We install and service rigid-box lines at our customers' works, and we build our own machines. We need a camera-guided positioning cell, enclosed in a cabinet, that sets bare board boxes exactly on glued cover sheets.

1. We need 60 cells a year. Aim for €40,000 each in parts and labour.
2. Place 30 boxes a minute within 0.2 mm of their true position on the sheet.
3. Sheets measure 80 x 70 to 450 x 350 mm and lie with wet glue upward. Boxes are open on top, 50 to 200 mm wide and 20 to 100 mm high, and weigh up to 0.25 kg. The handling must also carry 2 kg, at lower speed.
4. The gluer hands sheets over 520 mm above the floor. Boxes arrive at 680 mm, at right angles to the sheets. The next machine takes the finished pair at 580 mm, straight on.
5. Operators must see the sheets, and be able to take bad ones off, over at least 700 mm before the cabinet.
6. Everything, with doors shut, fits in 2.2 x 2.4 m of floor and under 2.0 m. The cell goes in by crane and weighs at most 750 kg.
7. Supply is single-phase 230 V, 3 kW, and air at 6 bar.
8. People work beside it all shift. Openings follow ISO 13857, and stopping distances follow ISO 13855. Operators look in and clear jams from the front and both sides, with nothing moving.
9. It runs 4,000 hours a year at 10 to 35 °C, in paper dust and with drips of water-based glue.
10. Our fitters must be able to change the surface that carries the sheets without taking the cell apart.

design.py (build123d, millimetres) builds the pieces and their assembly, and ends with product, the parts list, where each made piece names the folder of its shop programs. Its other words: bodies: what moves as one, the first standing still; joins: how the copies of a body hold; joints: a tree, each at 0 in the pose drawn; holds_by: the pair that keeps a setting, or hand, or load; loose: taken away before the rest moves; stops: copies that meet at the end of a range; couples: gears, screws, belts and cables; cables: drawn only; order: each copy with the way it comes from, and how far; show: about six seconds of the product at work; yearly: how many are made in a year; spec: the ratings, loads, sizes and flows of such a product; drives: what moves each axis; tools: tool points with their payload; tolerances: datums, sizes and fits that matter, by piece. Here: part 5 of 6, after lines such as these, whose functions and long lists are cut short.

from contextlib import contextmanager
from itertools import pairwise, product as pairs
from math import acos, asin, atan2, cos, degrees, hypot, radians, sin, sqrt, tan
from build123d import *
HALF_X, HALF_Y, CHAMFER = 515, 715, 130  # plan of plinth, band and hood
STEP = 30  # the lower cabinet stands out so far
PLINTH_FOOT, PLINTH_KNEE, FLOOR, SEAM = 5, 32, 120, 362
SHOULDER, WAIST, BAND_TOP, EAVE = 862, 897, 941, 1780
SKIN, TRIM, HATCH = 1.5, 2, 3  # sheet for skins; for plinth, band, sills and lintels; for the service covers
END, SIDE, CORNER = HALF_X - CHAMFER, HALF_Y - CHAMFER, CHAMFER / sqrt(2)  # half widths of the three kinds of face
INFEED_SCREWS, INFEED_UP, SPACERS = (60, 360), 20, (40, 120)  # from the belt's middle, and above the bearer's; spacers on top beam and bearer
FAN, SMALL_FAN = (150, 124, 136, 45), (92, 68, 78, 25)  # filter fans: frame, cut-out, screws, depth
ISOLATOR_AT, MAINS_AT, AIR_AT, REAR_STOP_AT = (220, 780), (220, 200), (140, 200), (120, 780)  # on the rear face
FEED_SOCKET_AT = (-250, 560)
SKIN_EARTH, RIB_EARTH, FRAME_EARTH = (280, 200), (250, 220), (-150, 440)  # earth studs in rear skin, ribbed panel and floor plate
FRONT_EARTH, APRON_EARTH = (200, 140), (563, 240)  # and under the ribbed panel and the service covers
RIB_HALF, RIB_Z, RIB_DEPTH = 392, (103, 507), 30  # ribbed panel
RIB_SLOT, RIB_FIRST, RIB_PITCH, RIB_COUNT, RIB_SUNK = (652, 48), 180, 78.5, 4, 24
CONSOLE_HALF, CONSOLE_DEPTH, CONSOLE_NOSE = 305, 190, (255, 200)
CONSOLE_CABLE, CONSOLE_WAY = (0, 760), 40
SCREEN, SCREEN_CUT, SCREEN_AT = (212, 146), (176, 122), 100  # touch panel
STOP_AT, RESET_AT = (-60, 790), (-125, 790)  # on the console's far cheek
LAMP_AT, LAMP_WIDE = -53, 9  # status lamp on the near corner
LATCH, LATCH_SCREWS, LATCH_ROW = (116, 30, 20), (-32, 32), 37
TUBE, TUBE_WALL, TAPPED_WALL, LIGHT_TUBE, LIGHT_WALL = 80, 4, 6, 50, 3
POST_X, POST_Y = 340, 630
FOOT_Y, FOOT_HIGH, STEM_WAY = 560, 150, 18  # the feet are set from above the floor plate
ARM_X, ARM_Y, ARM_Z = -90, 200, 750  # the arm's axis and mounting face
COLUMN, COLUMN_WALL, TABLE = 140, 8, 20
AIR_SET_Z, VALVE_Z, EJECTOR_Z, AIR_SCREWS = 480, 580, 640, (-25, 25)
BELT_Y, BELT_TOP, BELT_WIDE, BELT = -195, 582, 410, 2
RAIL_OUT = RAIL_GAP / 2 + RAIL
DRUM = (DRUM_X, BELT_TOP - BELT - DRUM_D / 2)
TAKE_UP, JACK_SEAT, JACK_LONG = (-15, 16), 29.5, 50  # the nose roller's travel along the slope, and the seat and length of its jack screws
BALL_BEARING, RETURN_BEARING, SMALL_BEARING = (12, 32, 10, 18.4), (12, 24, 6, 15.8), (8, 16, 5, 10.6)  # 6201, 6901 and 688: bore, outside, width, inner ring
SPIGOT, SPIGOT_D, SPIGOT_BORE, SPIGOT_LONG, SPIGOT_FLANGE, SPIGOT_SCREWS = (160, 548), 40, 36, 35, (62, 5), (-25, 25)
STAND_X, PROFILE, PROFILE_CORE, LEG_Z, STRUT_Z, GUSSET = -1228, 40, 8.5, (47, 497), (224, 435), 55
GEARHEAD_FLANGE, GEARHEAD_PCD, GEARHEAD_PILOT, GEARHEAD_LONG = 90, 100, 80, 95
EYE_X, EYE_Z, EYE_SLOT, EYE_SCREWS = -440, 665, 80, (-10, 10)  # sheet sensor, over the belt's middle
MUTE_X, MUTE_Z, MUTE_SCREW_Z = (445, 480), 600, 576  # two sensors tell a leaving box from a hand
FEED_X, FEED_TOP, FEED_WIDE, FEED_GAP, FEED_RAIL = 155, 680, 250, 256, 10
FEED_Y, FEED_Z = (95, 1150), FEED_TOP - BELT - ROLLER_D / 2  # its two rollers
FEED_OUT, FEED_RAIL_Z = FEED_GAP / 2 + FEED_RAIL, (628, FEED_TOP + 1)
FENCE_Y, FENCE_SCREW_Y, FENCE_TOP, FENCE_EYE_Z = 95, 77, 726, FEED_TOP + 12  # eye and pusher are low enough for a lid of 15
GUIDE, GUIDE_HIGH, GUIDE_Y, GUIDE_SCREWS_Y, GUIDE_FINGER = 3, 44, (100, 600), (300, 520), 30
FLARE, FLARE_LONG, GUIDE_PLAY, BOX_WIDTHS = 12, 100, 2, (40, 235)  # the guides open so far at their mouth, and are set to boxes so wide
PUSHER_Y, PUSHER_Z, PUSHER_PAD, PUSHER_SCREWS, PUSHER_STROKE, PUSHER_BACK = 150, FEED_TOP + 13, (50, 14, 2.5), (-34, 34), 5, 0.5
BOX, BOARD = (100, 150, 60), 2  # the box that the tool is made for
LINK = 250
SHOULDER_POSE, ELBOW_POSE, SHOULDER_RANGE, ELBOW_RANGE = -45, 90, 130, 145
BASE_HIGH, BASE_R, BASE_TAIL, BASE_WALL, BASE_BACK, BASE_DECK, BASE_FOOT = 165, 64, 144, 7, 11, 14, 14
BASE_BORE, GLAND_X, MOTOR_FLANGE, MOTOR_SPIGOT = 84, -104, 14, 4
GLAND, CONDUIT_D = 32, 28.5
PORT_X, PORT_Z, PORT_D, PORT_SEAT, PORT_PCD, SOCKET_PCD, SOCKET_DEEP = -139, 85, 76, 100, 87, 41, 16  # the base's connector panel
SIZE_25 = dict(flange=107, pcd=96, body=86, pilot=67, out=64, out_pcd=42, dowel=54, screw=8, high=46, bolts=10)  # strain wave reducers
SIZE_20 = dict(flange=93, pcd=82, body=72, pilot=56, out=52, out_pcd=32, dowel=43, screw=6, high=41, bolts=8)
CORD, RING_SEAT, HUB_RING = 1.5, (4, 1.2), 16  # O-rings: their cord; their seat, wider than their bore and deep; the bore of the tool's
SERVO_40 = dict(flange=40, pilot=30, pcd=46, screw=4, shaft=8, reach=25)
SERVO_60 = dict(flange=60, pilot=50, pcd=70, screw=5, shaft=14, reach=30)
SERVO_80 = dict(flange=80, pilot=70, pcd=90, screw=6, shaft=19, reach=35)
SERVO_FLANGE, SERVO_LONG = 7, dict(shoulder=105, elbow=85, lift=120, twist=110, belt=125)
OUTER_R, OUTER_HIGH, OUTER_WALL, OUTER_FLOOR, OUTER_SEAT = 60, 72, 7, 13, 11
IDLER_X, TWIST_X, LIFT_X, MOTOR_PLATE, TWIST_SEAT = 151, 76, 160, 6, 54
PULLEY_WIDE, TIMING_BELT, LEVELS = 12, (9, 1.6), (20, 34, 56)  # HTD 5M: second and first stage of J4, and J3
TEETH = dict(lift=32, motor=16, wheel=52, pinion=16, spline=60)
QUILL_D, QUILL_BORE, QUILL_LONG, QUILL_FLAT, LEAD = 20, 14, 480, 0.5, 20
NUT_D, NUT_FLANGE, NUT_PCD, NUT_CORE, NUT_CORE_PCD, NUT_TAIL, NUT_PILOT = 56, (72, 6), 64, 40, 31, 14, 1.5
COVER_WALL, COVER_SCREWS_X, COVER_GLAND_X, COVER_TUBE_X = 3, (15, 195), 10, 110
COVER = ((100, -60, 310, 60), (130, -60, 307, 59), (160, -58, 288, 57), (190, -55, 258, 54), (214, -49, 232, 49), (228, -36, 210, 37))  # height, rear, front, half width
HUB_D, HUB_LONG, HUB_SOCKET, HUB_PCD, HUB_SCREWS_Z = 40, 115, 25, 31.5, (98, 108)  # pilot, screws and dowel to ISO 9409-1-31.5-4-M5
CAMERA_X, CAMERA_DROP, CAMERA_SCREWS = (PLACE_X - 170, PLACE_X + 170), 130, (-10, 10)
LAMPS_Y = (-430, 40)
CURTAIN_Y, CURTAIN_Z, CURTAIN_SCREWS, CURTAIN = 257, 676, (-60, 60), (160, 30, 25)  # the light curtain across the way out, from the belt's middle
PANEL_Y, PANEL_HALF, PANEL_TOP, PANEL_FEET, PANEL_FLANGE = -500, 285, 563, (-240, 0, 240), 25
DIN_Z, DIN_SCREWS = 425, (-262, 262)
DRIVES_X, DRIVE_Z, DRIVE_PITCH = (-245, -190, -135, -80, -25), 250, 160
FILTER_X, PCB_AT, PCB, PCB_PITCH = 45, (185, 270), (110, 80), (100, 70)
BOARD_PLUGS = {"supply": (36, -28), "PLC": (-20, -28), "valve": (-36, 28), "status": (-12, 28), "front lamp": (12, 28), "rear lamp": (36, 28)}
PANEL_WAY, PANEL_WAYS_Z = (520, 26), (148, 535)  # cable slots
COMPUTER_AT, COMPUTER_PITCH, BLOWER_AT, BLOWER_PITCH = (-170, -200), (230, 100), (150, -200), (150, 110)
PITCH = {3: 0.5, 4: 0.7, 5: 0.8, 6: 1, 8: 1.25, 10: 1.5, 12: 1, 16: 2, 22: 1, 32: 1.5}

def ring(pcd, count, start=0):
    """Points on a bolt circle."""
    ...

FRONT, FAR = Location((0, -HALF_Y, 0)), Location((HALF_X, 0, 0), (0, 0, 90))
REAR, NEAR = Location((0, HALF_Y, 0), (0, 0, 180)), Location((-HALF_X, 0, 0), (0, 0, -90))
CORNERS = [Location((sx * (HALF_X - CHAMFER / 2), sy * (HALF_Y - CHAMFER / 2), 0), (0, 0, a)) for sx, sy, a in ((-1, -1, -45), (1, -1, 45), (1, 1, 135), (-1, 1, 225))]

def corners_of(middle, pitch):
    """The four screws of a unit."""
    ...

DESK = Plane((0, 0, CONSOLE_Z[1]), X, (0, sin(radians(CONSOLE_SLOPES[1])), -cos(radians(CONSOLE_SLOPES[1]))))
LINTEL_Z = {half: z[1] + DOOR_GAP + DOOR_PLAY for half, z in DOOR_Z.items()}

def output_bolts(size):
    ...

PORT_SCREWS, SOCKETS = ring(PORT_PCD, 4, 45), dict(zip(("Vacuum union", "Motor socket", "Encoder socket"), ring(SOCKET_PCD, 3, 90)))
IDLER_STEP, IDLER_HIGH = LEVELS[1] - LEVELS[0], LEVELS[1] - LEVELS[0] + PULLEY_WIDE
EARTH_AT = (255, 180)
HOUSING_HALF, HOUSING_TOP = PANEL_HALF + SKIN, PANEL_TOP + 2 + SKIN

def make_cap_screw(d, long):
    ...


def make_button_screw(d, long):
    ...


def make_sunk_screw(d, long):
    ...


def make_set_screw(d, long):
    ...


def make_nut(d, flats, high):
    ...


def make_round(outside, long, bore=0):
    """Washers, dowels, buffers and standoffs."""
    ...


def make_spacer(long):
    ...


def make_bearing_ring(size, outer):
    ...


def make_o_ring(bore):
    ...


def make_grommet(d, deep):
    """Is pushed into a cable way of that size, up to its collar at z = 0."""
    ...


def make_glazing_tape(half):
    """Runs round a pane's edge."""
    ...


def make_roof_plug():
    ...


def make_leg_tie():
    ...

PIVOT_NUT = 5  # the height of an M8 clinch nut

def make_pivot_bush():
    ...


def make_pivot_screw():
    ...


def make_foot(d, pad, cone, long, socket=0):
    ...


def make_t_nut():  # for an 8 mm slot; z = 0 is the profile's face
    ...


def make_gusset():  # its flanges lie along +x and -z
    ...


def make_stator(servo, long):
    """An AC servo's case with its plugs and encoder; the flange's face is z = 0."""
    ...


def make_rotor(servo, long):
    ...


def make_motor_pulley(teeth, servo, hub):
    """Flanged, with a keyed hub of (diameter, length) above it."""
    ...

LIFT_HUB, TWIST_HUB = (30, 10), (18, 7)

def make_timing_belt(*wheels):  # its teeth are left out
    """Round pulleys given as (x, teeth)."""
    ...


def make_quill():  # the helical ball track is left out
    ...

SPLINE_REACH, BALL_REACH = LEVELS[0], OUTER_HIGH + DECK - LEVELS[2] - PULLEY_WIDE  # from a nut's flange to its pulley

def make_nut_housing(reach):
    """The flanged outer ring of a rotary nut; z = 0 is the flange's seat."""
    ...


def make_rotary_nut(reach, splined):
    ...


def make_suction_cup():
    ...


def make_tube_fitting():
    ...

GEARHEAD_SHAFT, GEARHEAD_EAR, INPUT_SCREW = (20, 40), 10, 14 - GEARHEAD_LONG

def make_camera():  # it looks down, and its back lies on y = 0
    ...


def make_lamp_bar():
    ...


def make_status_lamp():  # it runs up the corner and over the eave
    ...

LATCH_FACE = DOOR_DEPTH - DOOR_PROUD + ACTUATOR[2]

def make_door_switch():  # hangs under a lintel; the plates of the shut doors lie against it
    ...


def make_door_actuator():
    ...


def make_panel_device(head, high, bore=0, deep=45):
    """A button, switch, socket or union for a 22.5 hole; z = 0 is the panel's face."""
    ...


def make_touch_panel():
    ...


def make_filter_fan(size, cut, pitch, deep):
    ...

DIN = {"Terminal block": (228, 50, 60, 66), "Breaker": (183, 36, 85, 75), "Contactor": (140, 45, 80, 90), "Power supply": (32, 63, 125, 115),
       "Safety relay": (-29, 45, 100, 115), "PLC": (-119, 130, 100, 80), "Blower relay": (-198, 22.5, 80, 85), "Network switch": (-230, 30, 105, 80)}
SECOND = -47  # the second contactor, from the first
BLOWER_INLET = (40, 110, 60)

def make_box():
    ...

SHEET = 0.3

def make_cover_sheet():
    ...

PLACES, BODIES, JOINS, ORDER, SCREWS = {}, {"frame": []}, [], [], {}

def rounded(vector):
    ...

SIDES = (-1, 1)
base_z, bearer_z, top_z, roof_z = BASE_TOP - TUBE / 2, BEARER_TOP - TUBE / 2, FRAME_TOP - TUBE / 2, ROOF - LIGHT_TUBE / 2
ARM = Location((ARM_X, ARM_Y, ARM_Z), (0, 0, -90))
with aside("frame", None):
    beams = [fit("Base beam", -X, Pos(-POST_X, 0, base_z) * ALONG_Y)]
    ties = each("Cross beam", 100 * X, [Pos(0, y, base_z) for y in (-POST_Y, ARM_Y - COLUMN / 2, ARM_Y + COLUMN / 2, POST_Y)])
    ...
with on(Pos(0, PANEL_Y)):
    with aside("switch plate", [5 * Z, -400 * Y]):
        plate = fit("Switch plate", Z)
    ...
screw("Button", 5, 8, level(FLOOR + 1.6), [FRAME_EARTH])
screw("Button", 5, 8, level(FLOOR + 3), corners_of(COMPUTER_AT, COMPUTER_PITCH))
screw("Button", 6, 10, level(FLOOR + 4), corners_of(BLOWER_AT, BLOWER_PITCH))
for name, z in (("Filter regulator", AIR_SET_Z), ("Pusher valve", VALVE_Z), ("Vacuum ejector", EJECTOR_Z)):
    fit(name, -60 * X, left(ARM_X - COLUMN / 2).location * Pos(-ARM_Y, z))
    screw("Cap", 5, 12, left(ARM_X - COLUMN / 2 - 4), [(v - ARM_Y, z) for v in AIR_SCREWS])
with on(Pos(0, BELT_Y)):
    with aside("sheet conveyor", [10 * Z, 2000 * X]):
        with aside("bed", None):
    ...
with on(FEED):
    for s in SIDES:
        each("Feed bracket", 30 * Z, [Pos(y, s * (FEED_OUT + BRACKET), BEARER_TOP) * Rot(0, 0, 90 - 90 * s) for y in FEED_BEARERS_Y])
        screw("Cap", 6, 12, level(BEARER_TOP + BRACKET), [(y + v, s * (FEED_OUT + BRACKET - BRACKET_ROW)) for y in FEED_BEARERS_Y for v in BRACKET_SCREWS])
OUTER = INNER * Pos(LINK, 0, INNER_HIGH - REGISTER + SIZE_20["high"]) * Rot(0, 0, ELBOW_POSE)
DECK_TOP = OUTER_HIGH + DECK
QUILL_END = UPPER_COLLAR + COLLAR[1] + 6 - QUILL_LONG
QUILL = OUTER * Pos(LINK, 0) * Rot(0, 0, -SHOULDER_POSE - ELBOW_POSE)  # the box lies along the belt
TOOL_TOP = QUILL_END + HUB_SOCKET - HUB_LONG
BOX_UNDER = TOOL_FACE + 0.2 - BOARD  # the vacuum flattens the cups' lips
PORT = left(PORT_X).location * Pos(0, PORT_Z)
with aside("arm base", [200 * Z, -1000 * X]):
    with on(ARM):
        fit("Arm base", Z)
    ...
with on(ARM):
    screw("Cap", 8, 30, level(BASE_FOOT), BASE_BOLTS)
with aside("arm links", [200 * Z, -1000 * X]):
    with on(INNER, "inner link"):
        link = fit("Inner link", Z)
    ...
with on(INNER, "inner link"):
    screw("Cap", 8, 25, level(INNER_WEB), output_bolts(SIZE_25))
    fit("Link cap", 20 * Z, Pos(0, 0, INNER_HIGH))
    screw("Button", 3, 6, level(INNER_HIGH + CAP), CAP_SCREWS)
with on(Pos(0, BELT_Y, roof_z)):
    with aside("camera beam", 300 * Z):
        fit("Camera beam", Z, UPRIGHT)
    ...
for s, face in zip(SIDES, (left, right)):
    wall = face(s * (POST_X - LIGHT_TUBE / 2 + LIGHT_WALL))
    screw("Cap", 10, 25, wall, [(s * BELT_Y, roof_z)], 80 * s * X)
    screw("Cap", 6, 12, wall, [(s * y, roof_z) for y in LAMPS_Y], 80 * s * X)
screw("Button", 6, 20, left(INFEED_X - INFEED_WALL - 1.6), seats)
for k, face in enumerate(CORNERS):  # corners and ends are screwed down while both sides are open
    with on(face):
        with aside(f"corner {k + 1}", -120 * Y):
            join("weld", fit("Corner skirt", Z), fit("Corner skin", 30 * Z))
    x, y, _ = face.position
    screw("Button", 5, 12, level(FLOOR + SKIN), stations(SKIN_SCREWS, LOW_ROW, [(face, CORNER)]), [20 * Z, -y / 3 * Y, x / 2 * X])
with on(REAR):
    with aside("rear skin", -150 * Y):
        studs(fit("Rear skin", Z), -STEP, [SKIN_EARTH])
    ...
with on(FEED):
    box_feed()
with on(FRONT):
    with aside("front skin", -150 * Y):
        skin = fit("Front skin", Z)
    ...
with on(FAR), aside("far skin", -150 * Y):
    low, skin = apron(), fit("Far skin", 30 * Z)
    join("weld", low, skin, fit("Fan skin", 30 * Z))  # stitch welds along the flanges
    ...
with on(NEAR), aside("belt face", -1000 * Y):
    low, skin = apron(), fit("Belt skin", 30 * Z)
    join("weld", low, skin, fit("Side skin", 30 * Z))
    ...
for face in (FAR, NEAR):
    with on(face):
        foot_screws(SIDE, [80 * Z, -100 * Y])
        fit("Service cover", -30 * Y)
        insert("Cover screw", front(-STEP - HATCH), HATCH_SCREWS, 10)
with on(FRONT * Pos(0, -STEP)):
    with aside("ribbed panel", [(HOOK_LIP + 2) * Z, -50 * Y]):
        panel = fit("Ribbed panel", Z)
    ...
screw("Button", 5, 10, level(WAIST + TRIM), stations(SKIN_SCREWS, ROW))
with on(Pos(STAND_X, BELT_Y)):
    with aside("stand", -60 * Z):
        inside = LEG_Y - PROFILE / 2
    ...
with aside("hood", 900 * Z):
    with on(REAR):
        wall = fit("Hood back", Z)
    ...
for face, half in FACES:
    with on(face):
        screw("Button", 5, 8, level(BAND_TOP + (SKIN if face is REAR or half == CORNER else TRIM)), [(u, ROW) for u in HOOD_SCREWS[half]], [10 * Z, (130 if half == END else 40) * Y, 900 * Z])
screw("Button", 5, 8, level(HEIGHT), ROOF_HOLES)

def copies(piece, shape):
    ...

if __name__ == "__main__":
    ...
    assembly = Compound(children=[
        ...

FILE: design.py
        *copies("Idler bearing inner", make_bearing_ring(SMALL_BEARING, outer=False)),  # Idler bearing inner
        *copies("Idler bearing outer", make_bearing_ring(SMALL_BEARING, outer=True)),  # Idler bearing outer
        *copies("Idler spacer", make_round(10, IDLER_HIGH - 2 * SMALL_BEARING[2], 8.1)),  # Idler spacer
        *copies("Washer M4", make_round(9, 0.8, 4.3)),  # Washer M4
        *copies("Washer M6", make_round(12, 1.6, 6.4)),  # Washer M6
        *copies("Short spacer", make_spacer(SPACERS[0])),  # Short spacer
        *copies("Long spacer", make_spacer(SPACERS[1])),  # Long spacer
        *copies("Spline belt", make_timing_belt((IDLER_X, TEETH["pinion"]), (LINK, TEETH["spline"]))),  # Spline belt
        *copies("Twist motor stator", make_stator(SERVO_40, SERVO_LONG["twist"])),  # Twist motor stator
        *copies("Twist motor rotor", make_rotor(SERVO_40, SERVO_LONG["twist"])),  # Twist motor rotor
        *copies("Twist pulley", make_motor_pulley(TEETH["motor"], SERVO_40, TWIST_HUB)),  # Twist pulley
        *copies("Twist belt", make_timing_belt((TWIST_X, TEETH["motor"]), (IDLER_X, TEETH["wheel"]))),  # Twist belt
        *copies("Lift motor stator", make_stator(SERVO_60, SERVO_LONG["lift"])),  # Lift motor stator
        *copies("Lift motor rotor", make_rotor(SERVO_60, SERVO_LONG["lift"])),  # Lift motor rotor
        *copies("Lift pulley", make_motor_pulley(TEETH["lift"], SERVO_60, LIFT_HUB)),  # Lift pulley
        *copies("Ball nut housing", make_nut_housing(BALL_REACH)),  # Ball nut housing
        *copies("Ball nut", make_rotary_nut(BALL_REACH, splined=False)),  # Ball nut
        *copies("Quill", make_quill()),  # Quill
        *copies("Lift belt", make_timing_belt((LIFT_X, TEETH["lift"]), (LINK, TEETH["lift"]))),  # Lift belt
        *copies("Gland nut", make_nut(GLAND, 38, 6)),  # Gland nut
        *copies("O-ring 16", make_o_ring(HUB_RING)),  # O-ring 16
        *copies("Suction cup", make_suction_cup()),  # Suction cup
        *copies("Tube fitting", make_tube_fitting()),  # Tube fitting
        *copies("Box", make_box()),  # Box
        *copies("Cover sheet", make_cover_sheet()),  # Cover sheet
        *copies("T-nut", make_t_nut()),  # T-nut
        *copies("Camera", make_camera()),  # Camera
        *copies("Lamp bar", make_lamp_bar()),  # Lamp bar
        *copies("Clinch stud", make_round(5, 12)),  # Clinch stud
        *copies("Nut M5", make_nut(5, 8, 4.7)),  # Nut M5
        *copies("Filter fan", make_filter_fan(*FAN)),  # Filter fan
        *copies("Housing fan", make_filter_fan(*SMALL_FAN)),  # Housing fan
        *copies("Mains inlet", make_panel_device(42, 36)),  # Mains inlet
        *copies("Panel nut", make_nut(22, 27, 5)),  # Panel nut
        *copies("Isolator", make_panel_device(60, 30)),  # Isolator
        *copies("Stop button", make_panel_device(40, 32)),  # Stop button
        *copies("Air inlet", make_panel_device(24, 18, bore=8.2)),  # Air inlet
        *copies("Feed socket", make_panel_device(26, 40)),  # Feed socket
        *copies("Cover screw", make_sunk_screw(4, 8)),  # Cover screw
        *copies("Reset button", make_panel_device(28, 14)),  # Reset button
        *copies("Touch panel", make_touch_panel()),  # Touch panel
        *copies("Console grommet", make_grommet(CONSOLE_WAY, 4)),  # Console grommet
        *copies("Stand foot", make_foot(10, 48, 22, 75)),  # Stand foot
        *copies("Lock nut M10", make_nut(10, 16, 5)),  # Lock nut M10
        *copies("Gusset", make_gusset()),  # Gusset
        *copies("Leg tie", make_leg_tie()),  # Leg tie
        *copies("Front glazing tape", make_glazing_tape(END)),  # Front glazing tape
        *copies("Side glazing tape", make_glazing_tape(SIDE)),  # Side glazing tape
        *copies("Pivot bush", make_pivot_bush()),  # Pivot bush
        *copies("Pivot screw", make_pivot_screw()),  # Pivot screw
        *copies("Door switch", make_door_switch()),  # Door switch
        *copies("Door actuator", make_door_actuator()),  # Door actuator
        *copies("Status lamp", make_status_lamp()),  # Status lamp
        *copies("Roof plug", make_roof_plug()),  # Roof plug
        *copies("Button screw M3x6", make_button_screw(3, 6)),  # Button screw M3x6
        *copies("Button screw M4x6", make_button_screw(4, 6)),  # Button screw M4x6
        *copies("Cap screw M4x8", make_cap_screw(4, 8)),  # Cap screw M4x8
        *copies("Button screw M5x8", make_button_screw(5, 8)),  # Button screw M5x8
        *copies("Button screw M4x8", make_button_screw(4, 8)),  # Button screw M4x8
        *copies("Button screw M6x8", make_button_screw(6, 8)),  # Button screw M6x8
        *copies("Button screw M6x10", make_button_screw(6, 10)),  # Button screw M6x10
        *copies("Cap screw M5x12", make_cap_screw(5, 12)),  # Cap screw M5x12
        *copies("Cap screw M4x16", make_cap_screw(4, 16)),  # Cap screw M4x16
        *copies("Sunk screw M6x20", make_sunk_screw(6, 20)),  # Sunk screw M6x20
        *copies("Cap screw M6x20", make_cap_screw(6, 20)),  # Cap screw M6x20
        *copies("Set screw M5x10", make_set_screw(5, 10)),  # Set screw M5x10
        *copies("Button screw M6x25", make_button_screw(6, 25)),  # Button screw M6x25
        *copies("Set screw M6x20", make_set_screw(6, 20)),  # Set screw M6x20
        *copies("Button screw M6x16", make_button_screw(6, 16)),  # Button screw M6x16
        *copies("Button screw M4x10", make_button_screw(4, 10)),  # Button screw M4x10
        *copies("Sunk screw M4x12", make_sunk_screw(4, 12)),  # Sunk screw M4x12
        *copies("Button screw M6x20", make_button_screw(6, 20)),  # Button screw M6x20
        *copies("Button screw M6x12", make_button_screw(6, 12)),  # Button screw M6x12
        *copies("Cap screw M6x12", make_cap_screw(6, 12)),  # Cap screw M6x12
        *copies("Cap screw M5x14", make_cap_screw(5, 14)),  # Cap screw M5x14
        *copies("Cap screw M5x35", make_cap_screw(5, 35)),  # Cap screw M5x35
        *copies("Cap screw M8x40", make_cap_screw(8, 40)),  # Cap screw M8x40
        *copies("Button screw M4x12", make_button_screw(4, 12)),  # Button screw M4x12
        *copies("Cap screw M8x30", make_cap_screw(8, 30)),  # Cap screw M8x30
        *copies("Cap screw M5x16", make_cap_screw(5, 16)),  # Cap screw M5x16
        *copies("Cap screw M5x20", make_cap_screw(5, 20)),  # Cap screw M5x20
        *copies("Cap screw M6x25", make_cap_screw(6, 25)),  # Cap screw M6x25
        *copies("Cap screw M4x20", make_cap_screw(4, 20)),  # Cap screw M4x20
        *copies("Cap screw M4x10", make_cap_screw(4, 10)),  # Cap screw M4x10
        *copies("Cap screw M4x12", make_cap_screw(4, 12)),  # Cap screw M4x12
        *copies("Set screw M4x5", make_set_screw(4, 5)),  # Set screw M4x5
        *copies("Cap screw M4x14", make_cap_screw(4, 14)),  # Cap screw M4x14
        *copies("Set screw M4x8", make_set_screw(4, 8)),  # Set screw M4x8
        *copies("Cap screw M8x25", make_cap_screw(8, 25)),  # Cap screw M8x25
        *copies("Button screw M3x8", make_button_screw(3, 8)),  # Button screw M3x8
        *copies("Cap screw M10x25", make_cap_screw(10, 25)),  # Cap screw M10x25
        *copies("Button screw M5x12", make_button_screw(5, 12)),  # Button screw M5x12
        *copies("Cap screw M6x55", make_cap_screw(6, 55)),  # Cap screw M6x55
        *copies("Set screw M6x12", make_set_screw(6, 12)),  # Set screw M6x12
        *copies("Cap screw M5x10", make_cap_screw(5, 10)),  # Cap screw M5x10
        *copies("Button screw M4x25", make_button_screw(4, 25)),  # Button screw M4x25
        *copies("Button screw M5x10", make_button_screw(5, 10)),  # Button screw M5x10
        *copies("Cap screw M4x25", make_cap_screw(4, 25)),  # Cap screw M4x25
        *copies("Sunk screw M3x10", make_sunk_screw(3, 10)),  # Sunk screw M3x10
        *copies("Button screw M4x30", make_button_screw(4, 30)),  # Button screw M4x30
        *copies("Cap screw M5x6", make_cap_screw(5, 6)),  # Cap screw M5x6
    ])

# ================================================================ product
BLUE, ORANGE, PALE, GREY = "#364a73 paint", "#e8762c paint", "#e2e3e5 paint", "#2f3338 paint"
STEEL, SHEET_STEEL, ALLOY, EXTRUDED = "mild steel S235", "steel DC01", "aluminium 6061-T6", "aluminium 6063-T6"
MADE = [
    (STEEL, GREY, "Base beam, Cross beam, Post, Top beam, Belt bearer, Feed bearer, Upper post, Roof beam, Roof tie, Foot plate, Floor plate, Waist plate, Column, Arm table"),
    (SHEET_STEEL, ORANGE, "Plinth end, Plinth side, Plinth corner, Band end, Band side, Band corner"),
    (SHEET_STEEL, BLUE, "Corner skirt, Corner skin, Front skin, Rear skin, Far skin, Fan skin, Apron, Belt skin, Side skin, Reveal, Ribbed panel, Rib wall, Rib back, Cleat, "
                        "Front sill, Side sill, Front lintel, Side lintel, Jamb, Hood corner, Lamp corner, Hood back, Roof, Tunnel"),
    (SHEET_STEEL, PALE, "Console tray, Console desk, Console front, Console lip, Console back"),
    (SHEET_STEEL, "white paint", "Nose guard"),
    (EXTRUDED, PALE, "Front door rail, Front door stile, Side door rail, Side door stile"),
    ("PC", "#8cc4ea clear", "Front pane, Side pane"),
    (ALLOY, BLUE, "Service cover, Handle bar, Handle post"),
    ("acetal (POM)", "#e8762c plastic", "Handle end"),
    (ALLOY, "aluminium", "Near rail, Far rail, Nose roller, Return roller, Spigot, Belt clip, Stand plate, Hanger, Stay anchor, Tracking cam, Stay, Feed rail, Feed motor rail, Feed roller, Feed drum, "
                         "Shoulder flange, Deck, Spline pulley, Nut pulley, Idler, Tool hub, Tool lid, Suction plate, Axle cap, Socket plate"),
    (EXTRUDED, "aluminium", "Leg, Strut, Camera beam"),
    ("stainless steel 304", "stainless steel", "Bed, Plenum, Tie bar, Cross plate, Feed bed, Feed tie, Box guide, Pusher guide, Fence, Bed rib, Dead plate"),
    ("steel C45", "steel", "Nose axle, Return axle, Feed axle, Stub axle, Idler stub, Stop collar"),
    (STEEL, "zinc steel", "Drum, Drive hub, Idle hub, Belt bracket, Feed bracket, Eye bracket, Camera bracket, Lift plate, Twist plate, Console stay, Muting plate"),
    ("galvanised steel DX51D", "zinc steel", "Switch plate, Switch housing"),
    ("aluminium A356", "white paint", "Arm base, Inner link, Outer link"),
    (ALLOY, "dark grey paint", "Link cap"),
    ("PA12", "white plastic", "Arm cover"),
    ("rubber NBR", "black rubber", "Tool seal"),
    ("FR4", "green", "Output board"),
    ("structural steel S355", "zinc steel", "Hinge plate"),
    ("PC", "#33363c clear", "Infeed guard"),
    ("stainless steel 304", "stainless steel", "Nip guard, Nose nip guard"),
]


def thread(d, start, end, male=False, pitch=None):
    return {"male": male, "d": d, "pitch": pitch or PITCH[d], "from": list(start), "to": list(end)}


def tapped(d, points, z0, z1):
    return [thread(d, (*p, z0), (*p, z1)) for p in points]


def unit(name, grams, finish="black plastic", threads=None, **more):
    return {"bought": name, "grams": grams, "finish": finish, **({"threads": threads} if threads else {}), **more}


def servo_unit(name, rating, size, grams):
    label = f"AC servo motor 230 V {rating} with shaft seal and battery-less multi-turn absolute encoder"
    end = tapped(5, [(0, 0)], size["reach"], size["reach"] - 12) if size is SERVO_60 else None
    return {f"{name} motor stator": unit(label, round(0.75 * grams), "black paint"), f"{name} motor rotor": unit(label, round(0.25 * grams), "steel", end)}


def reducer_unit(name, model, size, grams):
    label = f"strain wave reducer {model}, 50:1, with crossed roller bearing and lip seal"
    holes = tapped(size["screw"], output_bolts(size), size["high"], size["high"] - 13)
    return {f"{name} reducer": unit(label, round(0.55 * grams), "steel"), f"{name} flexspline": unit(label, round(0.33 * grams), "steel", holes), f"{name} wave generator": unit(label, round(0.12 * grams), "steel")}


def pulley_unit(teeth, size, hub, grams):
    z = PULLEY_WIDE + hub[1] / 2
    return unit(f"timing pulley HTD 5M, {teeth} teeth, keyed bore {size['shaft']}", grams, "aluminium", [thread(4, (0, -hub[0] / 2, z), (0, -size["shaft"] / 2, z))])


def nut_threads(reach):
    return tapped(4, ring(NUT_CORE_PCD, 4), reach + NUT_PILOT, reach + NUT_PILOT - 11)


def spacer_unit(long):
    return unit(f"hexagon spacer M6 x {long}, male and female", round(1.1 * long), "zinc steel", [thread(6, (0, 0, 0), (0, 0, -8), True), thread(6, (0, 0, long), (0, 0, long - 14))])


def fan_unit(name, fan, grams):
    return unit(name, grams, "grey plastic", tapped(4, corners_of((0, 0), (fan[2],) * 2), 0, 9))


NECK = [thread(22, (0, 0, 0), (0, 0, -14), True)]
BALL_SCREW, BALL_SPLINE = "ball screw 20 x 20, hollow, with spline grooves and rotary nut on angular contact bearings", "rotary ball spline nut 20 on angular contact bearings"
GEARHEAD, GEARMOTOR = "planetary gearbox 80, 10:1, flange 90", "geared AC motor 230 V 60 W, 10:1, 150 rpm"
PUSHER = "twin-rod air cylinder 6 x 5 with spring return and pad"
HALF_BEAM = POST_X - LIGHT_TUBE / 2
BOUGHT = {
    **SCREWS,
    **servo_unit("Shoulder", "400 W", SERVO_60, 1300), **servo_unit("Elbow", "200 W", SERVO_60, 850), **servo_unit("Lift", "200 W, 24 V brake,", SERVO_60, 1300),
    **servo_unit("Twist", "100 W, 24 V brake,", SERVO_40, 700), **servo_unit("Belt", "750 W", SERVO_80, 2400),
    **reducer_unit("Shoulder", "size 25", SIZE_25, 1500), **reducer_unit("Elbow", "size 20", SIZE_20, 980),
    "Quill": unit(BALL_SCREW, 590, "steel"), "Ball nut housing": unit(BALL_SCREW, 200, "steel"),
    "Ball nut": unit(BALL_SCREW, 200, "steel", nut_threads(BALL_REACH)),
    "Spline housing": unit(BALL_SPLINE, 260, "steel"), "Spline nut": unit(BALL_SPLINE, 250, "steel", nut_threads(SPLINE_REACH)),
    "Lift pulley": pulley_unit(TEETH["lift"], SERVO_60, LIFT_HUB, 70), "Twist pulley": pulley_unit(TEETH["motor"], SERVO_40, TWIST_HUB, 16),
    "Lift belt": unit("timing belt HTD 340-5M-9", 11, "black rubber", material="rubber CR"), "Twist belt": unit("timing belt HTD 330-5M-9", 11, "black rubber", material="rubber CR"),
    "Spline belt": unit("timing belt HTD 400-5M-9", 13, "black rubber", material="rubber CR"),
    "Gearhead": unit(GEARHEAD, 1500, "aluminium", tapped(6, ring(SERVO_80["pcd"], 4, 45), -GEARHEAD_LONG, 14 - GEARHEAD_LONG) + tapped(6, ring(GEARHEAD_PCD, 4, 45), 0, -GEARHEAD_EAR)),
    "Gearhead output": unit(GEARHEAD, 800, "steel"), "Gearhead input": unit(GEARHEAD, 300, "steel", [thread(5, (0, 20, INPUT_SCREW), (0, SERVO_80["shaft"] / 2, INPUT_SCREW))]),
    "Gearmotor": unit(GEARMOTOR, 3600, "grey paint"), "Gearmotor shaft": unit(GEARMOTOR, 400, "steel"),
    "Sheet belt": unit("air-permeable polyurethane conveyor belt 410 x 2, 0.4 m/s at 2 kPa, closed on the machine by a flat spiral lace", 3500, "#46557d rubber", material="TPU"),
    "Feed belt": unit("endless polyurethane conveyor belt 250 x 2", 1240, "#46557d rubber", material="TPU"),
    "Roller bearing inner": {"bought": "BEARING 6201"}, "Roller bearing outer": {"bought": "BEARING 6201"},
    "Return bearing inner": {"bought": "BEARING 6901"}, "Return bearing outer": {"bought": "BEARING 6901"},
    "Pusher cylinder": unit(PUSHER, 90, "aluminium"), "Pusher pad": unit(PUSHER, 18, "steel"), "Pusher valve": unit("3/2-way air valve 24 V with throttle", 90, "grey plastic"),
    "Stop buffer": unit("stop buffer 20 x 28, polyurethane on a steel sleeve", 35), "Idler spacer": unit("steel spacer sleeve 8.1 x 10 x 16", 3.4, "steel"),
    "Short spacer": spacer_unit(SPACERS[0]), "Long spacer": spacer_unit(SPACERS[1]),
    "Idler bearing inner": {"bought": "BEARING 688"}, "Idler bearing outer": {"bought": "BEARING 688"},
    **{f"O-ring {bore}": {"bought": f"ORING {bore}x{CORD}"} for bore in (HUB_RING, SERVO_60["pilot"], SIZE_20["pilot"], SIZE_25["pilot"])},
    "Cover screw": {"bought": "ISO10642 M4x8", "finish": BLUE}, "Heavy washer": unit("heavy washer DIN 7349 for M5", 2.4, "zinc steel"),
    "End washer": unit("hardened washer 4.3 x 10 x 2", 1, "steel"), "Diamond pin": unit("diamond dowel pin 5 m6 x 10, hardened and ground, head 4.98", 1.2, "steel"),
    "Jack screw": unit("socket head screw M5 x 50, threaded to the head", 8, "zinc steel", [thread(5, (0, 0, 0), (0, 0, -JACK_LONG), True)]),
    "Roof plug": unit("push-in blanking plug 38", 8, "black rubber", material="rubber EPDM"), "Console grommet": unit("push-in cable grommet 40", 4, "black rubber", material="rubber EPDM"),
    **{f"{kind} glazing tape": unit("double-sided acrylic foam glazing tape 6 x 1, cut to length", grams, "grey rubber", material="foam") for kind, grams in (("Front", 10), ("Side", 11))},
    "Edge strip": unit("edge protection strip, cut to length", 18, "black rubber", material="rubber EPDM"),
    "Dowel": {"bought": "ISO2338 6x16"}, "Washer M4": {"bought": "ISO7089 M4"}, "Washer M6": {"bought": "ISO7089 M6"},
    "Nut M5": {"bought": "ISO4032 M5"}, "Lock nut M10": {"bought": "ISO4035 M10"}, "Lock nut M12": {"bought": "ISO4035 M12x1"}, "Lock nut M16": {"bought": "ISO4035 M16"},
    "Clinch nut M4": {"bought": "CLINCH M4"}, "Clinch nut M5": {"bought": "CLINCH M5"}, "Clinch stud": {"bought": "STUD M5x12"}, "Standoff": {"bought": "STANDOFF M3x10"},
    "Clinch nut M8": unit("self-clinching nut M8 with knurled shank", 3.5, "zinc steel", [thread(8, (0, 0, PIVOT_NUT), (0, 0, -0.9))]),
    "Pivot bush": unit("flanged plain bush 6 x 8 x 7, steel-backed PTFE", 1.5, "steel"),
    "Pivot screw": unit("hexagon head screw M8 x 12 with 6 mm dog point", 8, "zinc steel", [thread(8, (0, 0, 0), (0, 0, -7), True)]),
    "Leg tie": unit("cable tie 200 x 3.6", 0.7, "grey plastic", material="PA66", flexible=True),
    "Levelling foot": unit("levelling foot M16 with hexagon socket in its stem, pad 80", 550, "zinc steel", [thread(16, (0, 0, 9), (0, 0, FOOT_HIGH), True)]),
    "Stand foot": unit("levelling foot M10, pad 48", 110, "steel", [thread(10, (0, 0, 22), (0, 0, 75), True)]),
    "T-nut": unit("T-slot nut M6 for an 8 mm slot", 10, "zinc steel", [thread(6, (0, 0, -1), (0, 0, -8.5))]),
    "Gusset": unit("die-cast corner bracket for 40 x 40 profile", 65, "aluminium"),
    "Suction cup": unit("silicone suction cup 20 on an M5 stem", 5, "white rubber", [thread(5, (0, 0, 0), (0, 0, 6), True)]),
    "Tube fitting": unit("push-in fitting M5 for 6 mm tube", 4, "brass", [thread(5, (0, 0, 0), (0, 0, -5), True)]),
    "Conduit gland": unit("swivel conduit gland M32 x 1.5 with strain relief for the leads", 30, threads=[thread(GLAND, (0, 0, 0), (0, 0, -11), True)]),
    "Gland nut": unit("gland lock nut M32 x 1.5", 5, threads=[thread(GLAND, (0, 0, 0), (0, 0, 6))]),
    "Panel nut": unit("ring nut M22 x 1", 3, threads=[thread(22, (0, 0, 0), (0, 0, 5))]),
    "Stop button": unit("emergency stop button 22 mm, two break contacts, 24 V", 60, "red plastic", NECK),
    "Reset button": unit("push button 22 mm, 24 V", 35, "blue plastic", NECK),
    "Isolator": unit("mains isolator switch, two poles, 230 V 25 A", 130, "red plastic", NECK),
    "Mains inlet": unit("mains inlet plug 230 V 16 A, two poles and earth", 80, "blue plastic", NECK),
    "Air inlet": unit("bulkhead push-in union M22 x 1 for 8 mm tube", 70, "brass", NECK),
    "Vacuum union": unit("bulkhead push-in union M22 x 1 for 6 mm tube", 55, "brass", NECK),
    "Motor socket": unit("keyed circular socket with its plug, 19 poles, 250 V 8 A", 110, "steel", NECK),
    "Encoder socket": unit("keyed and shielded circular socket with its plug, 26 poles", 100, "steel", NECK),
    "Feed socket": unit("keyed circular socket with its plug, two poles and earth, 250 V 10 A", 70, threads=NECK),
    "Touch panel": unit("7 inch touch panel 10 W, powered over Ethernet", 600),
    "Door switch": unit("RFID-coded safety switch with electromagnetic guard locking for two leaves, two channels, 24 V", 320),
    "Door actuator": unit("RFID-coded armature plate for the safety switch", 20, "steel"),
    "Light curtain": unit("safety light curtain 24 V, sender or receiver, 160 high, 14 mm resolution", 240, "yellow paint"),
    "Status lamp": unit("LED status strip 24 V 4 W", 40, "#e8762c plastic"),
    "Lamp bar": unit("LED bar light 24 V 15 W", 650, "white plastic", tapped(6, [(0, 0)], HALF_BEAM, HALF_BEAM - 14) + tapped(6, [(0, 0)], -HALF_BEAM, 14 - HALF_BEAM)),
    "Camera": unit("5 megapixel GigE camera 3 W, powered over Ethernet, with C-mount lens", 170, "black paint", [thread(3, (v, 0, 0), (v, -6, 0)) for v in CAMERA_SCREWS]),
    "Photo-eye": unit("diffuse photoelectric sensor M12, 24 V", 25, "steel", [thread(12, (0, 0, 0), (0, 0, 36), True)]),
    "Filter fan": fan_unit("filter fan 24 V 5 W", FAN, 450), "Housing fan": fan_unit("filter fan 24 V 3 W", SMALL_FAN, 160),
    "Toothed washer": unit("serrated lock washer M5", 0.3, "zinc steel"), "Top-hat rail": unit("top-hat rail 35 x 7.5", 180, "zinc steel"), "Earth lug": unit("ring terminal M5", 1.5, "tin"),
    "Terminal block": unit("terminal block 230 V 32 A", 150, "grey plastic"), "Breaker": unit("circuit breaker, two poles, 230 V 16 A", 230, "white plastic"),
    "Contactor": unit("safety contactor 230 V 25 A with mirror contact, coil 24 V", 480, "grey plastic"), "Power supply": unit("power supply 230 V to 24 V 10 A", 1000, "aluminium"),
    "Safety relay": unit("configurable safety relay 24 V with 20 inputs, muting and delayed outputs", 320, "yellow plastic"), "PLC": unit("PLC 24 V with 24 inputs and 16 outputs", 450),
    "Blower relay": unit("two-pole motor relay 230 V 10 A, coils 24 V", 120, "grey plastic"), "Network switch": unit("Ethernet switch, eight ports with power over Ethernet, 24 V", 260),
    "Servo drive": unit("AC servo drive 230 V 750 W, 15 A peak, with 24 V control supply, two-channel safe torque off and brake output", 1000), "Mains filter": unit("mains filter 230 V 16 A", 700, "aluminium"),
    "Controller": unit("fanless vision and motion computer 24 V 60 W", 3200, "dark grey paint"), "Blower": unit("side channel blower 230 V 400 W", 11000, "grey paint"),
    "Filter regulator": unit("air filter regulator G1/4, 6 bar", 260, "grey plastic"), "Vacuum ejector": unit("vacuum ejector with 24 V valve and vacuum switch", 140, "grey plastic"),
    "Box": unit("bare board box", 55, "#b99a6b paint", material="card", prop=True), "Cover sheet": unit("glued cover sheet", 9, "#c0281e paint", material="card", prop=True),
}


def point(frame, *p):
    return rounded((frame * Pos(*p)).position)


def hinge(name, carrier, at, axis=(0, 0, 1), moves=None, **more):
    return {"name": name, "type": "hinge", "on": carrier, "moves": moves or name, "at": list(at), "axis": list(axis), **more}


def belt_couple(follows, drive, between, belt, **more):
    return {"follows": follows, "drive": drive, "between": [f"{b}" if "-" in b else f"{b}-1" for b in between], "belt": f"{belt}-1", **more}


def unit_couple(follows, drive, ratio, *between):
    return {"follows": follows, "drive": drive, "ratio": ratio, "between": [f"{b}-1" for b in between], "unit": True}


def drive_of(joint, motor, rated, peak, speed, **more):
    return {"joint": joint, "by": [f"{motor} motor stator-1", f"{motor} motor rotor-1"], "rated": rated, "peak": peak, "speed": speed, **more}


def reach_to(x, y, turn, box_z):
    """The joints' values that put the box's underside at x, y, box_z, turned so far from the belt's direction."""
    bend = 2 * degrees(acos(hypot(x - ARM_X, y - ARM_Y) / (2 * LINK)))
    shoulder = degrees(atan2(y - ARM_Y, x - ARM_X)) + 90 - bend / 2 - SHOULDER_POSE
    lift = box_z - point(QUILL, 0, 0, BOX_UNDER)[2]
    return {k: round(v, 3) for k, v in (("shoulder", shoulder), ("elbow", bend - ELBOW_POSE), ("twist", turn - shoulder - bend + ELBOW_POSE), ("lift", lift))}

PICK, CARRY_Z, LAID_Z, LET_GO = (FEED_X, FENCE_Y + BOX[1] / 2), 755, BELT_TOP + SHEET + 0.2, 100


# ---------------------------------------------------------------- cables and hoses
def cable(d, finish, *way):
    """Runs straight from corner to corner; a name in way hands it on to that body, a number sets the radius of the bends that follow."""
    corners, body, radius = [], "frame", 3.3 * d
    for item in way:
        if isinstance(item, str):
            body = item
        elif isinstance(item, (int, float)):
            radius = item
        else:
            corners.append((Vector(item), body, radius))
    headings = [(b[0] - a[0]).normalized() for a, b in pairwise(corners)]
    through = [(corners[0][1], corners[0][0], headings[0])]
    for ((_, before, _), (at, after, r)), (u, v) in zip(pairwise(corners), pairwise(headings)):
        back_off = r * tan(radians(u.get_angle(v)) / 2)
        through += [(before, at - u * back_off, u), (after, at + v * back_off, v)]
    through.append((body, corners[-1][0], headings[-1]))
    through = [through[0], *(b for a, b in pairwise(through) if (b[1] - a[1]).dot(b[2]) > 3 or b is through[-1])]
    return {"d": d, "finish": finish, "through": [[name, [round(v, 1) for v in at], [round(v, 3) + 0.0 for v in heading]] for name, at, heading in through]}


def abreast(way, offset):
    """The way of one cable of a bundle, which starts so far off the bundle's middle."""
    corners = [Vector(item) for item in way if not isinstance(item, (str, int, float))]
    headings = [(b - a).normalized() for a, b in pairwise(corners)]
    moved = []
    for at, (u, v) in zip(corners, pairwise([headings[0], *headings, headings[-1]])):
        mitre = (u + v).normalized()
        moved.append(at + offset - u * (offset.dot(mitre) / u.dot(mitre)))
        offset -= mitre * 2 * offset.dot(mitre)
    return [item if isinstance(item, (str, int, float)) else moved.pop(0) for item in way]


def at(frame, *points):
    return [(frame * Pos(*p)).position for p in points]


POWER, SIGNAL, MAINS, NET, EARTH, AIR = "orange rubber", "grey rubber", "black rubber", "#5b4a8c rubber", "green rubber", "blue plastic"
LOW, (WAY_Z, OVER_Z), TOP_RUN, LINK_Z = FLOOR + 8, PANEL_WAYS_Z, HOUSING_TOP + 28, DIN_Z - 80  # on the floor, through the plate's slots, over its housing, under its rail
DUCT_Y, DEVICE_Y, PLUG_Y, RISER = PANEL_Y + 38, PANEL_Y - 45, PANEL_Y - 152, (POST_X - 60, 60 - POST_Y)
HOOP_TOP = ARM_Z + 755


def to_drive(k, encoder):
    """From the floor behind the switch plate to a drive's motor or encoder plug."""
    x, y, z = DRIVES_X[k] + 8 * encoder - 4, PLUG_Y - 30 - 15 * encoder, DRIVE_Z - 45 * (not encoder)
    return [(x, DUCT_Y + 20, WAY_Z), (x, y, WAY_Z), (x, y, z), (x, PLUG_Y, z)]


def on_top(name, shift=0, back_by=0):
    """Down onto a terminal of a device on the rail."""
    x, _, high, _ = DIN[name]
    return [(x + shift, DEVICE_Y - back_by, OVER_Z), (x + shift, DEVICE_Y - back_by, DIN_Z + high / 2)]


def over_plate(name, shift=0):
    """From the floor up behind the switch plate, and through its upper slot."""
    x = DIN[name][0] + shift
    return [(x, DUCT_Y, LOW), (x, DUCT_Y, OVER_Z), *on_top(name, shift)]


def from_above(name, shift=0, back_by=0):
    """Over the housing's roof, down behind it, and through the upper slot."""
    x = DIN[name][0] + shift
    return [(x, DUCT_Y, TOP_RUN), (x, DUCT_Y, OVER_Z), *on_top(name, shift, back_by)]


def below(name, shift=0, z=LINK_Z):
    """Out of a terminal under a device on the rail."""
    x, _, high, _ = DIN[name]
    return [(x + shift, DEVICE_Y, DIN_Z - high / 2), (x + shift, DEVICE_Y, z)]


def to_board(plug):
    x, z = (m + v for m, v in zip(PCB_AT, BOARD_PLUGS[plug]))
    return [(x, DEVICE_Y - 30, z), (x, PANEL_Y + TRIM - 20.8, z)]


def down_to_board(plug):
    (x, _, z), end = to_board(plug)
    return [(x, DUCT_Y, TOP_RUN), (x, DUCT_Y, OVER_Z), (x, DEVICE_Y - 55, OVER_Z), (x, DEVICE_Y - 55, z), end]


def down_post(side, z, shift):
    """From under the roof down beside a front post."""
    x, y = side * (RISER[0] - shift), RISER[1]
    return [(x, y, z), (x, y, TOP_RUN)]


(base_gland,), (cover_gland,) = at(ARM, (GLAND_X, 0, BASE_HIGH + 28)), at(OUTER, (COVER_GLAND_X, 0, COVER[-1][0] + 28))
HOOP = [hypot(*tuple(cover_gland - base_gland)[:2]) / 2 - 8, (*tuple(cover_gland)[:2], HOOP_TOP), (*tuple(base_gland)[:2], HOOP_TOP)]
CONDUIT = ["outer link", cover_gland, HOOP[0], "inner link", HOOP[1], "frame", HOOP[2], base_gland]
MOTOR_D, BRAKE_D, ENCODER_D, PINS = 6, 7, 5.5, list(pairs((-4, 4), (-4, 4)))  # leads, and where each of the four axes lies in a socket


def through_conduit(across, d):
    """From the cover's gland to just under the base's."""
    way = [*CONDUIT[:-1], 3.3 * d, *at(ARM, (GLAND_X, 0, BASE_HIGH - BASE_DECK - 9))]
    return abreast(way, at(OUTER, (*across, 0))[0] - OUTER.position)[2:]


def at_socket(name, pin, *heights):
    """Points on the axis of one of a socket's pins, so far outside the socket plate."""
    u, v = (a + b for a, b in zip(SOCKETS[name], pin))
    return at(ARM * PORT, *((u, v, 3 + h) for h in heights))


def into_socket(k, encoder):
    return at_socket("Encoder socket" if encoder else "Motor socket", PINS[k], -SOCKET_DEEP - 32, -SOCKET_DEEP)


def lead(k, encoder, *way):
    return cable(ENCODER_D if encoder else BRAKE_D if k in (2, 3) else MOTOR_D, NET if encoder else POWER, *way)


def motor_plugs(top):
    """The heights of a standing motor's power and encoder plugs."""
    return top - 30, top - 8


elbow_z, twist_z, lift_z = (motor_plugs(z + SERVO_LONG[k]) for k, z in (("elbow", OUTER_SEAT), ("twist", TWIST_SEAT + MOTOR_PLATE), ("lift", DECK_TOP + MOTOR_PLATE)))
ARM_ENDS = [  # drive, encoder or not, place in the conduit, way from the plug
    (1, 0, (-3.5, 6), [(-35, 7, elbow_z[0]), (-35, 27, elbow_z[0]), (-35, 27, 130), (6.5, 6, 175)]), (1, 1, (-7, 0), [(-35, 0, elbow_z[1] + 7), (-35, 0, 130), (3, 0, 175)]),
    (2, 0, (3.5, 6), [(LIFT_X - 40, 6, lift_z[0])]), (2, 1, (3.5, -6), [(LIFT_X - 40, -6, lift_z[1])]),
    (3, 0, (-3.5, -6), [(TWIST_X - 30, -6, twist_z[0])]), (3, 1, (0, 0), [(TWIST_X - 30, 0, twist_z[1])])]


def arm_lead(k, encoder, across, way):
    corners = at(OUTER, *way, *([] if len(way) > 1 else [(COVER_GLAND_X + across[0], *way[0][1:])]))
    return lead(k, encoder, "outer link", *corners, *through_conduit(across, BRAKE_D), *into_socket(k, encoder))


def shoulder_lead(encoder):
    z = BASE_HIGH - MOTOR_SPIGOT - SERVO_LONG["shoulder"] + (8 if encoder else 30)
    return lead(0, encoder, *at(ARM, (-40, 0, z), (-58, 0, z)), *into_socket(0, encoder))


def trunk_lead(k, encoder):
    """From a plug on the arm's base down behind the column, and along the floor to the drive."""
    name, lane = "Encoder socket" if encoder else "Motor socket", -8 - 16 * encoder
    plug, bend = at_socket(name, (0, 0), 40, 95)
    way = [plug, bend, (bend.X, bend.Y, LOW + 6), (lane + 30, ARM_Y + 120, LOW + 6), (lane + 30, 80, LOW + 6), (lane, -100, LOW + 6), (lane, -340, LOW + 6)]
    return lead(k, encoder, *abreast(way, at_socket(name, PINS[k], 40)[0] - plug), *to_drive(k, encoder))


def belt_lead(encoder):
    x, y = DRUM[0] - 45, BELT_Y + RAIL_OUT + GEARHEAD_LONG + SERVO_LONG["belt"] - (8 if encoder else 30)
    return cable(ENCODER_D if encoder else 8, NET if encoder else POWER, (x, y, DRUM[1] - 7), (x, y, LOW), (24 - 10 * encoder, y - 220, LOW), (24 - 10 * encoder, -340, LOW), *to_drive(4, encoder))


def from_rear(place, depth, shift=0):
    """Out of the back of a device in the rear skin."""
    return at(REAR, (place[0] + shift, 45 - STEP, place[1]), (place[0] + shift, depth, place[1]))


def from_console(place, shift):
    x, y, z = CONSOLE_HALF - 45, place[0] - HALF_Y - STEP, place[1]
    return [(x, y, z), (x - 40, y, z), (shift, y, CONSOLE_CABLE[1]), (shift, 25 - HALF_Y, CONSOLE_CABLE[1]), (shift, 25 - HALF_Y, TOP_RUN)]


def along_floor(x, y):
    return [(x, y, LOW), (x, DUCT_Y + 60, LOW)]


def to_lug(face, spot, y=-STEP):
    """From inside the cabinet down into the barrel of the lug on a skin's earth stud."""
    u, z = spot
    return at(face, (u, y + 60, z + 50), (u, y + 4.6, z + 50), (u, y + 4.6, z + 16))


def drive_chain(d, finish, y):
    """Short leads from the top of each drive to the next."""
    return [cable(d, finish, *((x, y, z) for x, z in ((a + 10, DRIVE_Z + 72), (a + 10, LINK_Z - 6), (b - 10, LINK_Z - 6), (b - 10, DRIVE_Z + 72)))) for a, b in pairwise(DRIVES_X)]


ejector_x, beside_y, lamp_z = ARM_X - COLUMN / 2 - 25, BELT_Y + RAIL_OUT + 30, roof_z - 45
hose_y, pusher_x, feed_motor_x = BELT_Y + RAIL_OUT + SPIGOT_LONG, FEED_X + BOX[0] / 2 + GUIDE_PLAY + GUIDE + 30, FEED_X + FEED_OUT + 100
curtain_x, curtain_y, curtain_top = HALF_X + STEP - SKIN - CURTAIN[2] / 2, CURTAIN_Y - 12 - CURTAIN[1] / 2, CURTAIN_Z + CURTAIN[0] / 2
union, union_bend = at_socket("Vacuum union", (0, 0), 18, 70)
CABLES = [
    cable(CONDUIT_D, "black plastic", *CONDUIT),
    *(arm_lead(*end) for end in ARM_ENDS), *(way(encoder) for way in (shoulder_lead, belt_lead) for encoder in (0, 1)), *(trunk_lead(*axis) for axis in pairs(range(4), (0, 1))),
    # air: inlet, regulator, ejector and pusher; the vacuum through the arm's base, up the conduit and down the quill; the blower's hose
    cable(8, AIR, *from_rear(AIR_AT, 100), (ejector_x, HALF_Y - 100, AIR_SET_Z), (ejector_x, ARM_Y + 18, AIR_SET_Z)),
    *(cable(d, AIR, *((ejector_x + dx, ARM_Y - y, z) for y, z in ((18, AIR_SET_Z), (out, AIR_SET_Z), (out, top), (18, top)))) for d, dx, out, top in ((8, -8, 55, EJECTOR_Z), (4, 0, 40, VALVE_Z - 8))),
    cable(4, AIR, *((ejector_x + 12, ARM_Y - y, VALVE_Z + 12) for y in (18, 100)), (pusher_x + 80, ARM_Y - 100, VALVE_Z + 12), *((x, PUSHER_Y, PUSHER_Z) for x in (pusher_x + 80, pusher_x))),
    cable(6, AIR, union, union_bend, (ejector_x, union_bend.Y, EJECTOR_Z + 55), (ejector_x, ARM_Y, EJECTOR_Z + 55), (ejector_x, ARM_Y, EJECTOR_Z + 20)),
    cable(6, AIR, "quill", *at(OUTER, (LINK, 0, TOOL_TOP + HUB_LONG - HUB_SOCKET + 4), (LINK, 0, QUILL_END + QUILL_LONG)), "outer link", 68, *at(OUTER, (LINK, 0, 430), (COVER_TUBE_X, 0, 430)),
          20, *at(OUTER, (COVER_TUBE_X, 0, 185), (COVER_GLAND_X + 7, 0, 185)), *through_conduit((7, 0), 6), *at_socket("Vacuum union", (0, 0), -SOCKET_DEEP - 32, -SOCKET_DEEP)),
    cable(SPIGOT_D + 6, "grey plastic", (SPIGOT[0], hose_y, SPIGOT[1]), (SPIGOT[0], hose_y + 160, SPIGOT[1]),
          *((BLOWER_AT[0] + BLOWER_INLET[0], y, FLOOR + BLOWER_INLET[2]) for y in (hose_y + 160, BLOWER_AT[1] + BLOWER_INLET[1]))),
    # 230 V
    cable(10, MAINS, *from_rear(MAINS_AT, 55), *from_rear(ISOLATOR_AT, 55, 5)[::-1]),
    cable(4, EARTH, *from_rear(MAINS_AT, 35, 7), *to_lug(REAR, SKIN_EARTH)),
    cable(4, EARTH, *from_rear(MAINS_AT, 35, -7), *((FRAME_EARTH[0], y, FLOOR + 3.5) for y in (HALF_Y - 75, FRAME_EARTH[1] + 16))),
    cable(10, MAINS, *from_rear(ISOLATOR_AT, 70, -5), (5 - ISOLATOR_AT[0], HALF_Y - 70, LOW), *along_floor(POST_X - 10, 450), *over_plate("Terminal block")),
    cable(4, EARTH, *below("Terminal block", 18, LINK_Z + 20), (EARTH_AT[0], PANEL_Y - 3.5, LINK_Z - 20), (EARTH_AT[0], PANEL_Y - 3.5, EARTH_AT[1] + 16)),
    cable(4, EARTH, *below("Terminal block", 13, LINK_Z + 10), *to_lug(FRONT, RIB_EARTH, RIB_SUNK - RIB_DEPTH - STEP)),
    cable(4, EARTH, *below("Terminal block", -18, LINK_Z + 10), *to_lug(FRONT, FRONT_EARTH)),
    *(cable(4, EARTH, *to_lug(face, APRON_EARTH)[::-1], *along_floor(s * (HALF_X - STEP), y), *over_plate("Terminal block", 14 * s)) for face, s, y in ((FAR, 1, APRON_EARTH[0]), (NEAR, -1, DUCT_Y))),
    cable(7, MAINS, *below("Terminal block", 7), *below("Breaker", 4)[::-1]),
    cable(7, MAINS, *below("Breaker", -10), (FILTER_X + 40, PANEL_Y - 110, LINK_Z), *((FILTER_X, PANEL_Y - y, DRIVE_Z + 45) for y in (110, 82))),
    cable(7, MAINS, *((FILTER_X, PANEL_Y - y, DRIVE_Z) for y in (82, 125)), (DIN["Contactor"][0], PANEL_Y - 125, LINK_Z - 15), *below("Contactor", 0, LINK_Z - 15)[::-1]),
    cable(7, MAINS, *on_top("Contactor", 10, 25)[::-1], *on_top("Contactor", SECOND - 10, 25)),
    cable(5, MAINS, *on_top("Breaker")[::-1], *on_top("Power supply", 22)),
    cable(5, MAINS, *below("Contactor", SECOND - 18, LINK_Z + 6), *below("Blower relay", -5, LINK_Z + 6)[::-1]),
    *(cable(5, MAINS, *below("Contactor", SECOND + 12 - 6 * k), (DIN["Contactor"][0] + SECOND + 12 - 6 * k, PLUG_Y - 50 + 6 * k, LINK_Z),
            *((x, y, z) for y, z in ((PLUG_Y - 50 + 6 * k, LINK_Z), (PLUG_Y - 50 + 6 * k, DRIVE_Z + 45), (PLUG_Y, DRIVE_Z + 45)))) for k, x in enumerate(DRIVES_X)),
    cable(7, MAINS, *((BLOWER_AT[0], BLOWER_AT[1] + y, FLOOR + 140) for y in (70, 110)), (POST_X - 65, BLOWER_AT[1] + 110, FLOOR + 140), *along_floor(POST_X - 65, BLOWER_AT[1] + 110), *over_plate("Blower relay", 5)),
    cable(7, MAINS, *((feed_motor_x, FEED_Y[1] - y, FEED_Z) for y in (52, 120)), *at(REAR, *((FEED_SOCKET_AT[0], -STEP - y, FEED_SOCKET_AT[1]) for y in (140, 40)))),
    cable(7, MAINS, *from_rear(FEED_SOCKET_AT, 75), (-FEED_SOCKET_AT[0], HALF_Y - 75, LOW), *along_floor(40, 400), *over_plate("Blower relay", -5)),
    # 24 V, stop circuit and network
    *(cable(4, SIGNAL, *below("Power supply", shift), *below(name, 6)[::-1]) for name, shift in (("Safety relay", -24), ("PLC", -18), ("Network switch", -12))),
    *(cable(5, SIGNAL, *on_top("Safety relay", 18, back_by)[::-1], *on_top("Contactor", shift, back_by - 25)) for shift, back_by in ((-12, 45), (SECOND + 12, 35))),
    cable(4, SIGNAL, *on_top("Safety relay", -18, 15)[::-1], *on_top("PLC", 30, 15)),
    cable(5, SIGNAL, *below("Safety relay", -4, DRIVE_Z + 72)), *drive_chain(5, SIGNAL, DEVICE_Y - 20),
    cable(4, SIGNAL, *below("Power supply", -4), *((DRIVES_X[-1] + 10, DEVICE_Y - 45, z) for z in (LINK_Z, DRIVE_Z + 72))), *drive_chain(4, SIGNAL, DEVICE_Y - 45),
    cable(4, SIGNAL, *below("PLC", -50), *below("Blower relay")[::-1]),
    cable(5, SIGNAL, *below("Power supply", 20, LINK_Z - 8), (PCB_AT[0] - 70, DEVICE_Y - 30, LINK_Z - 8), *to_board("supply")),
    cable(5, SIGNAL, *below("PLC", 50), (PCB_AT[0] - 70, DEVICE_Y - 45, LINK_Z), *to_board("PLC")),
    *(cable(5, finish, (COMPUTER_AT[0] + u, COMPUTER_AT[1] - 80, FLOOR + 35), (COMPUTER_AT[0] + u, DUCT_Y + 110, FLOOR + 35), *over_plate(name))
      for finish, u, name in ((SIGNAL, 60, "Power supply"), (NET, -45, "Network switch"))),
    cable(5, NET, *on_top("Network switch", 8, 15)[::-1], *on_top("PLC", -50, 15)),
    cable(5, NET, *((DRIVES_X[0] + 14, y, z) for y, z in ((COMPUTER_AT[1] - 80, WAY_Z), (PLUG_Y - 62, WAY_Z), (PLUG_Y - 62, LINK_Z + 10))),
          *((DRIVES_X[0] - 10, DEVICE_Y - 70, z) for z in (LINK_Z + 10, DRIVE_Z + 72))), *drive_chain(4, NET, DEVICE_Y - 70),
    cable(4, SIGNAL, *from_console(STOP_AT, 10), *from_above("Safety relay", -6, 45)),
    cable(4, SIGNAL, *from_console(RESET_AT, 0), *from_above("Safety relay", 0, 45)),
    cable(4, SIGNAL, *from_rear(REAR_STOP_AT, 45), (-200, HALF_Y - 45, REAR_STOP_AT[1]), (-200, HALF_Y - 45, LOW), *along_floor(-POST_X, 450), *over_plate("Safety relay")),
    cable(6, NET, *at(FRONT * Pos(0, -STEP) * DESK.location, (10, SCREEN_AT, 34), (10, SCREEN_AT, 85)), (-10, 25 - HALF_Y, CONSOLE_CABLE[1]), (-10, 25 - HALF_Y, TOP_RUN), *from_above("Network switch", 0, 20)),
    *(cable(5, SIGNAL, *at(face, (0, LATCH_FACE + LATCH[1], LINTEL_Z[half] - 11), (0, depth, LINTEL_Z[half] - 11)), *down_post(side, LINTEL_Z[half] - 11, shift), *from_above("Safety relay", 6 * side, back_by))
      for face, half, depth, side, shift, back_by in ((FRONT, END, HALF_Y + RISER[1], -1, 18, 25), (NEAR, SIDE, HALF_X - RISER[0], -1, 0, 10), (FAR, SIDE, HALF_X - RISER[0], 1, 0, 10))),
    *(cable(4, SIGNAL, *((curtain_x, BELT_Y + s * curtain_y, curtain_top + z) for z in (0, 25)), *((HALF_X - 15, PANEL_Y + 5 * s, z) for z in (curtain_top + 25, TOP_RUN)),
            *from_above("Safety relay", 12 * s, 18)) for s in SIDES),
    *(cable(4, SIGNAL, *((x, BELT_Y - RAIL_OUT - y, MUTE_Z) for y in (38, 70)), *from_above("Safety relay", 12 * s, 30)) for s, x in zip(SIDES, MUTE_X)),
    *(cable(5, NET, *((x, BELT_Y + 7.5, z) for z in (roof_z - PROFILE / 2 - CAMERA_DROP + 24, lamp_z)), (shift - RISER[0], BELT_Y - 60, lamp_z), *down_post(-1, lamp_z, shift), *from_above("Network switch", shift - 14, 10))
      for x, shift in zip(CAMERA_X, (6, 12))),
    *(cable(4, SIGNAL, *((RISER[0] - shift, y, z) for z in (roof_z - 14, lamp_z)), *down_post(1, lamp_z, shift), *down_to_board(plug))
      for y, shift, plug in zip(LAMPS_Y, (12, 6), ("front lamp", "rear lamp"))),
    cable(4, SIGNAL, *at(CORNERS[0], (LAMP_AT, 0, BAND_TOP + 40), (LAMP_AT, 120, BAND_TOP + 40)), *down_post(-1, BAND_TOP + 40, 25), *down_to_board("status")),
    cable(4, SIGNAL, *((ejector_x - 12, ARM_Y + y, z) for y, z in ((18, EJECTOR_Z), (50, EJECTOR_Z), (50, LOW))), *along_floor(20 - POST_X, 0), (PCB_AT[0] - 36, DUCT_Y + 10, WAY_Z),
          (PCB_AT[0] - 36, DEVICE_Y - 30, WAY_Z), *to_board("valve")),
    *(cable(4, SIGNAL, *((ejector_x + 12, ARM_Y + y, z) for y, z in ((18, top), (out, top), (out, LOW))), *along_floor(x - POST_X, 0), *over_plate(name, shift))
      for top, out, x, name, shift in ((EJECTOR_Z, 50, 28, "PLC", 0), (VALVE_Z, 42, 34, "Safety relay", 18))),
    cable(4, SIGNAL, *((EYE_X, y, z) for y, z in ((BELT_Y, EYE_Z + 36), (BELT_Y, EYE_Z + 60), (beside_y, EYE_Z + 60), (beside_y, LOW))), *along_floor(10 - POST_X, -40), *over_plate("PLC", -20)),
    cable(4, SIGNAL, *((FEED_X, FENCE_Y - y, FENCE_EYE_Z) for y in (48, 65)), (POST_X - 55, beside_y - 10, FENCE_EYE_Z), *along_floor(POST_X - 55, beside_y - 10), *over_plate("PLC", 20)),
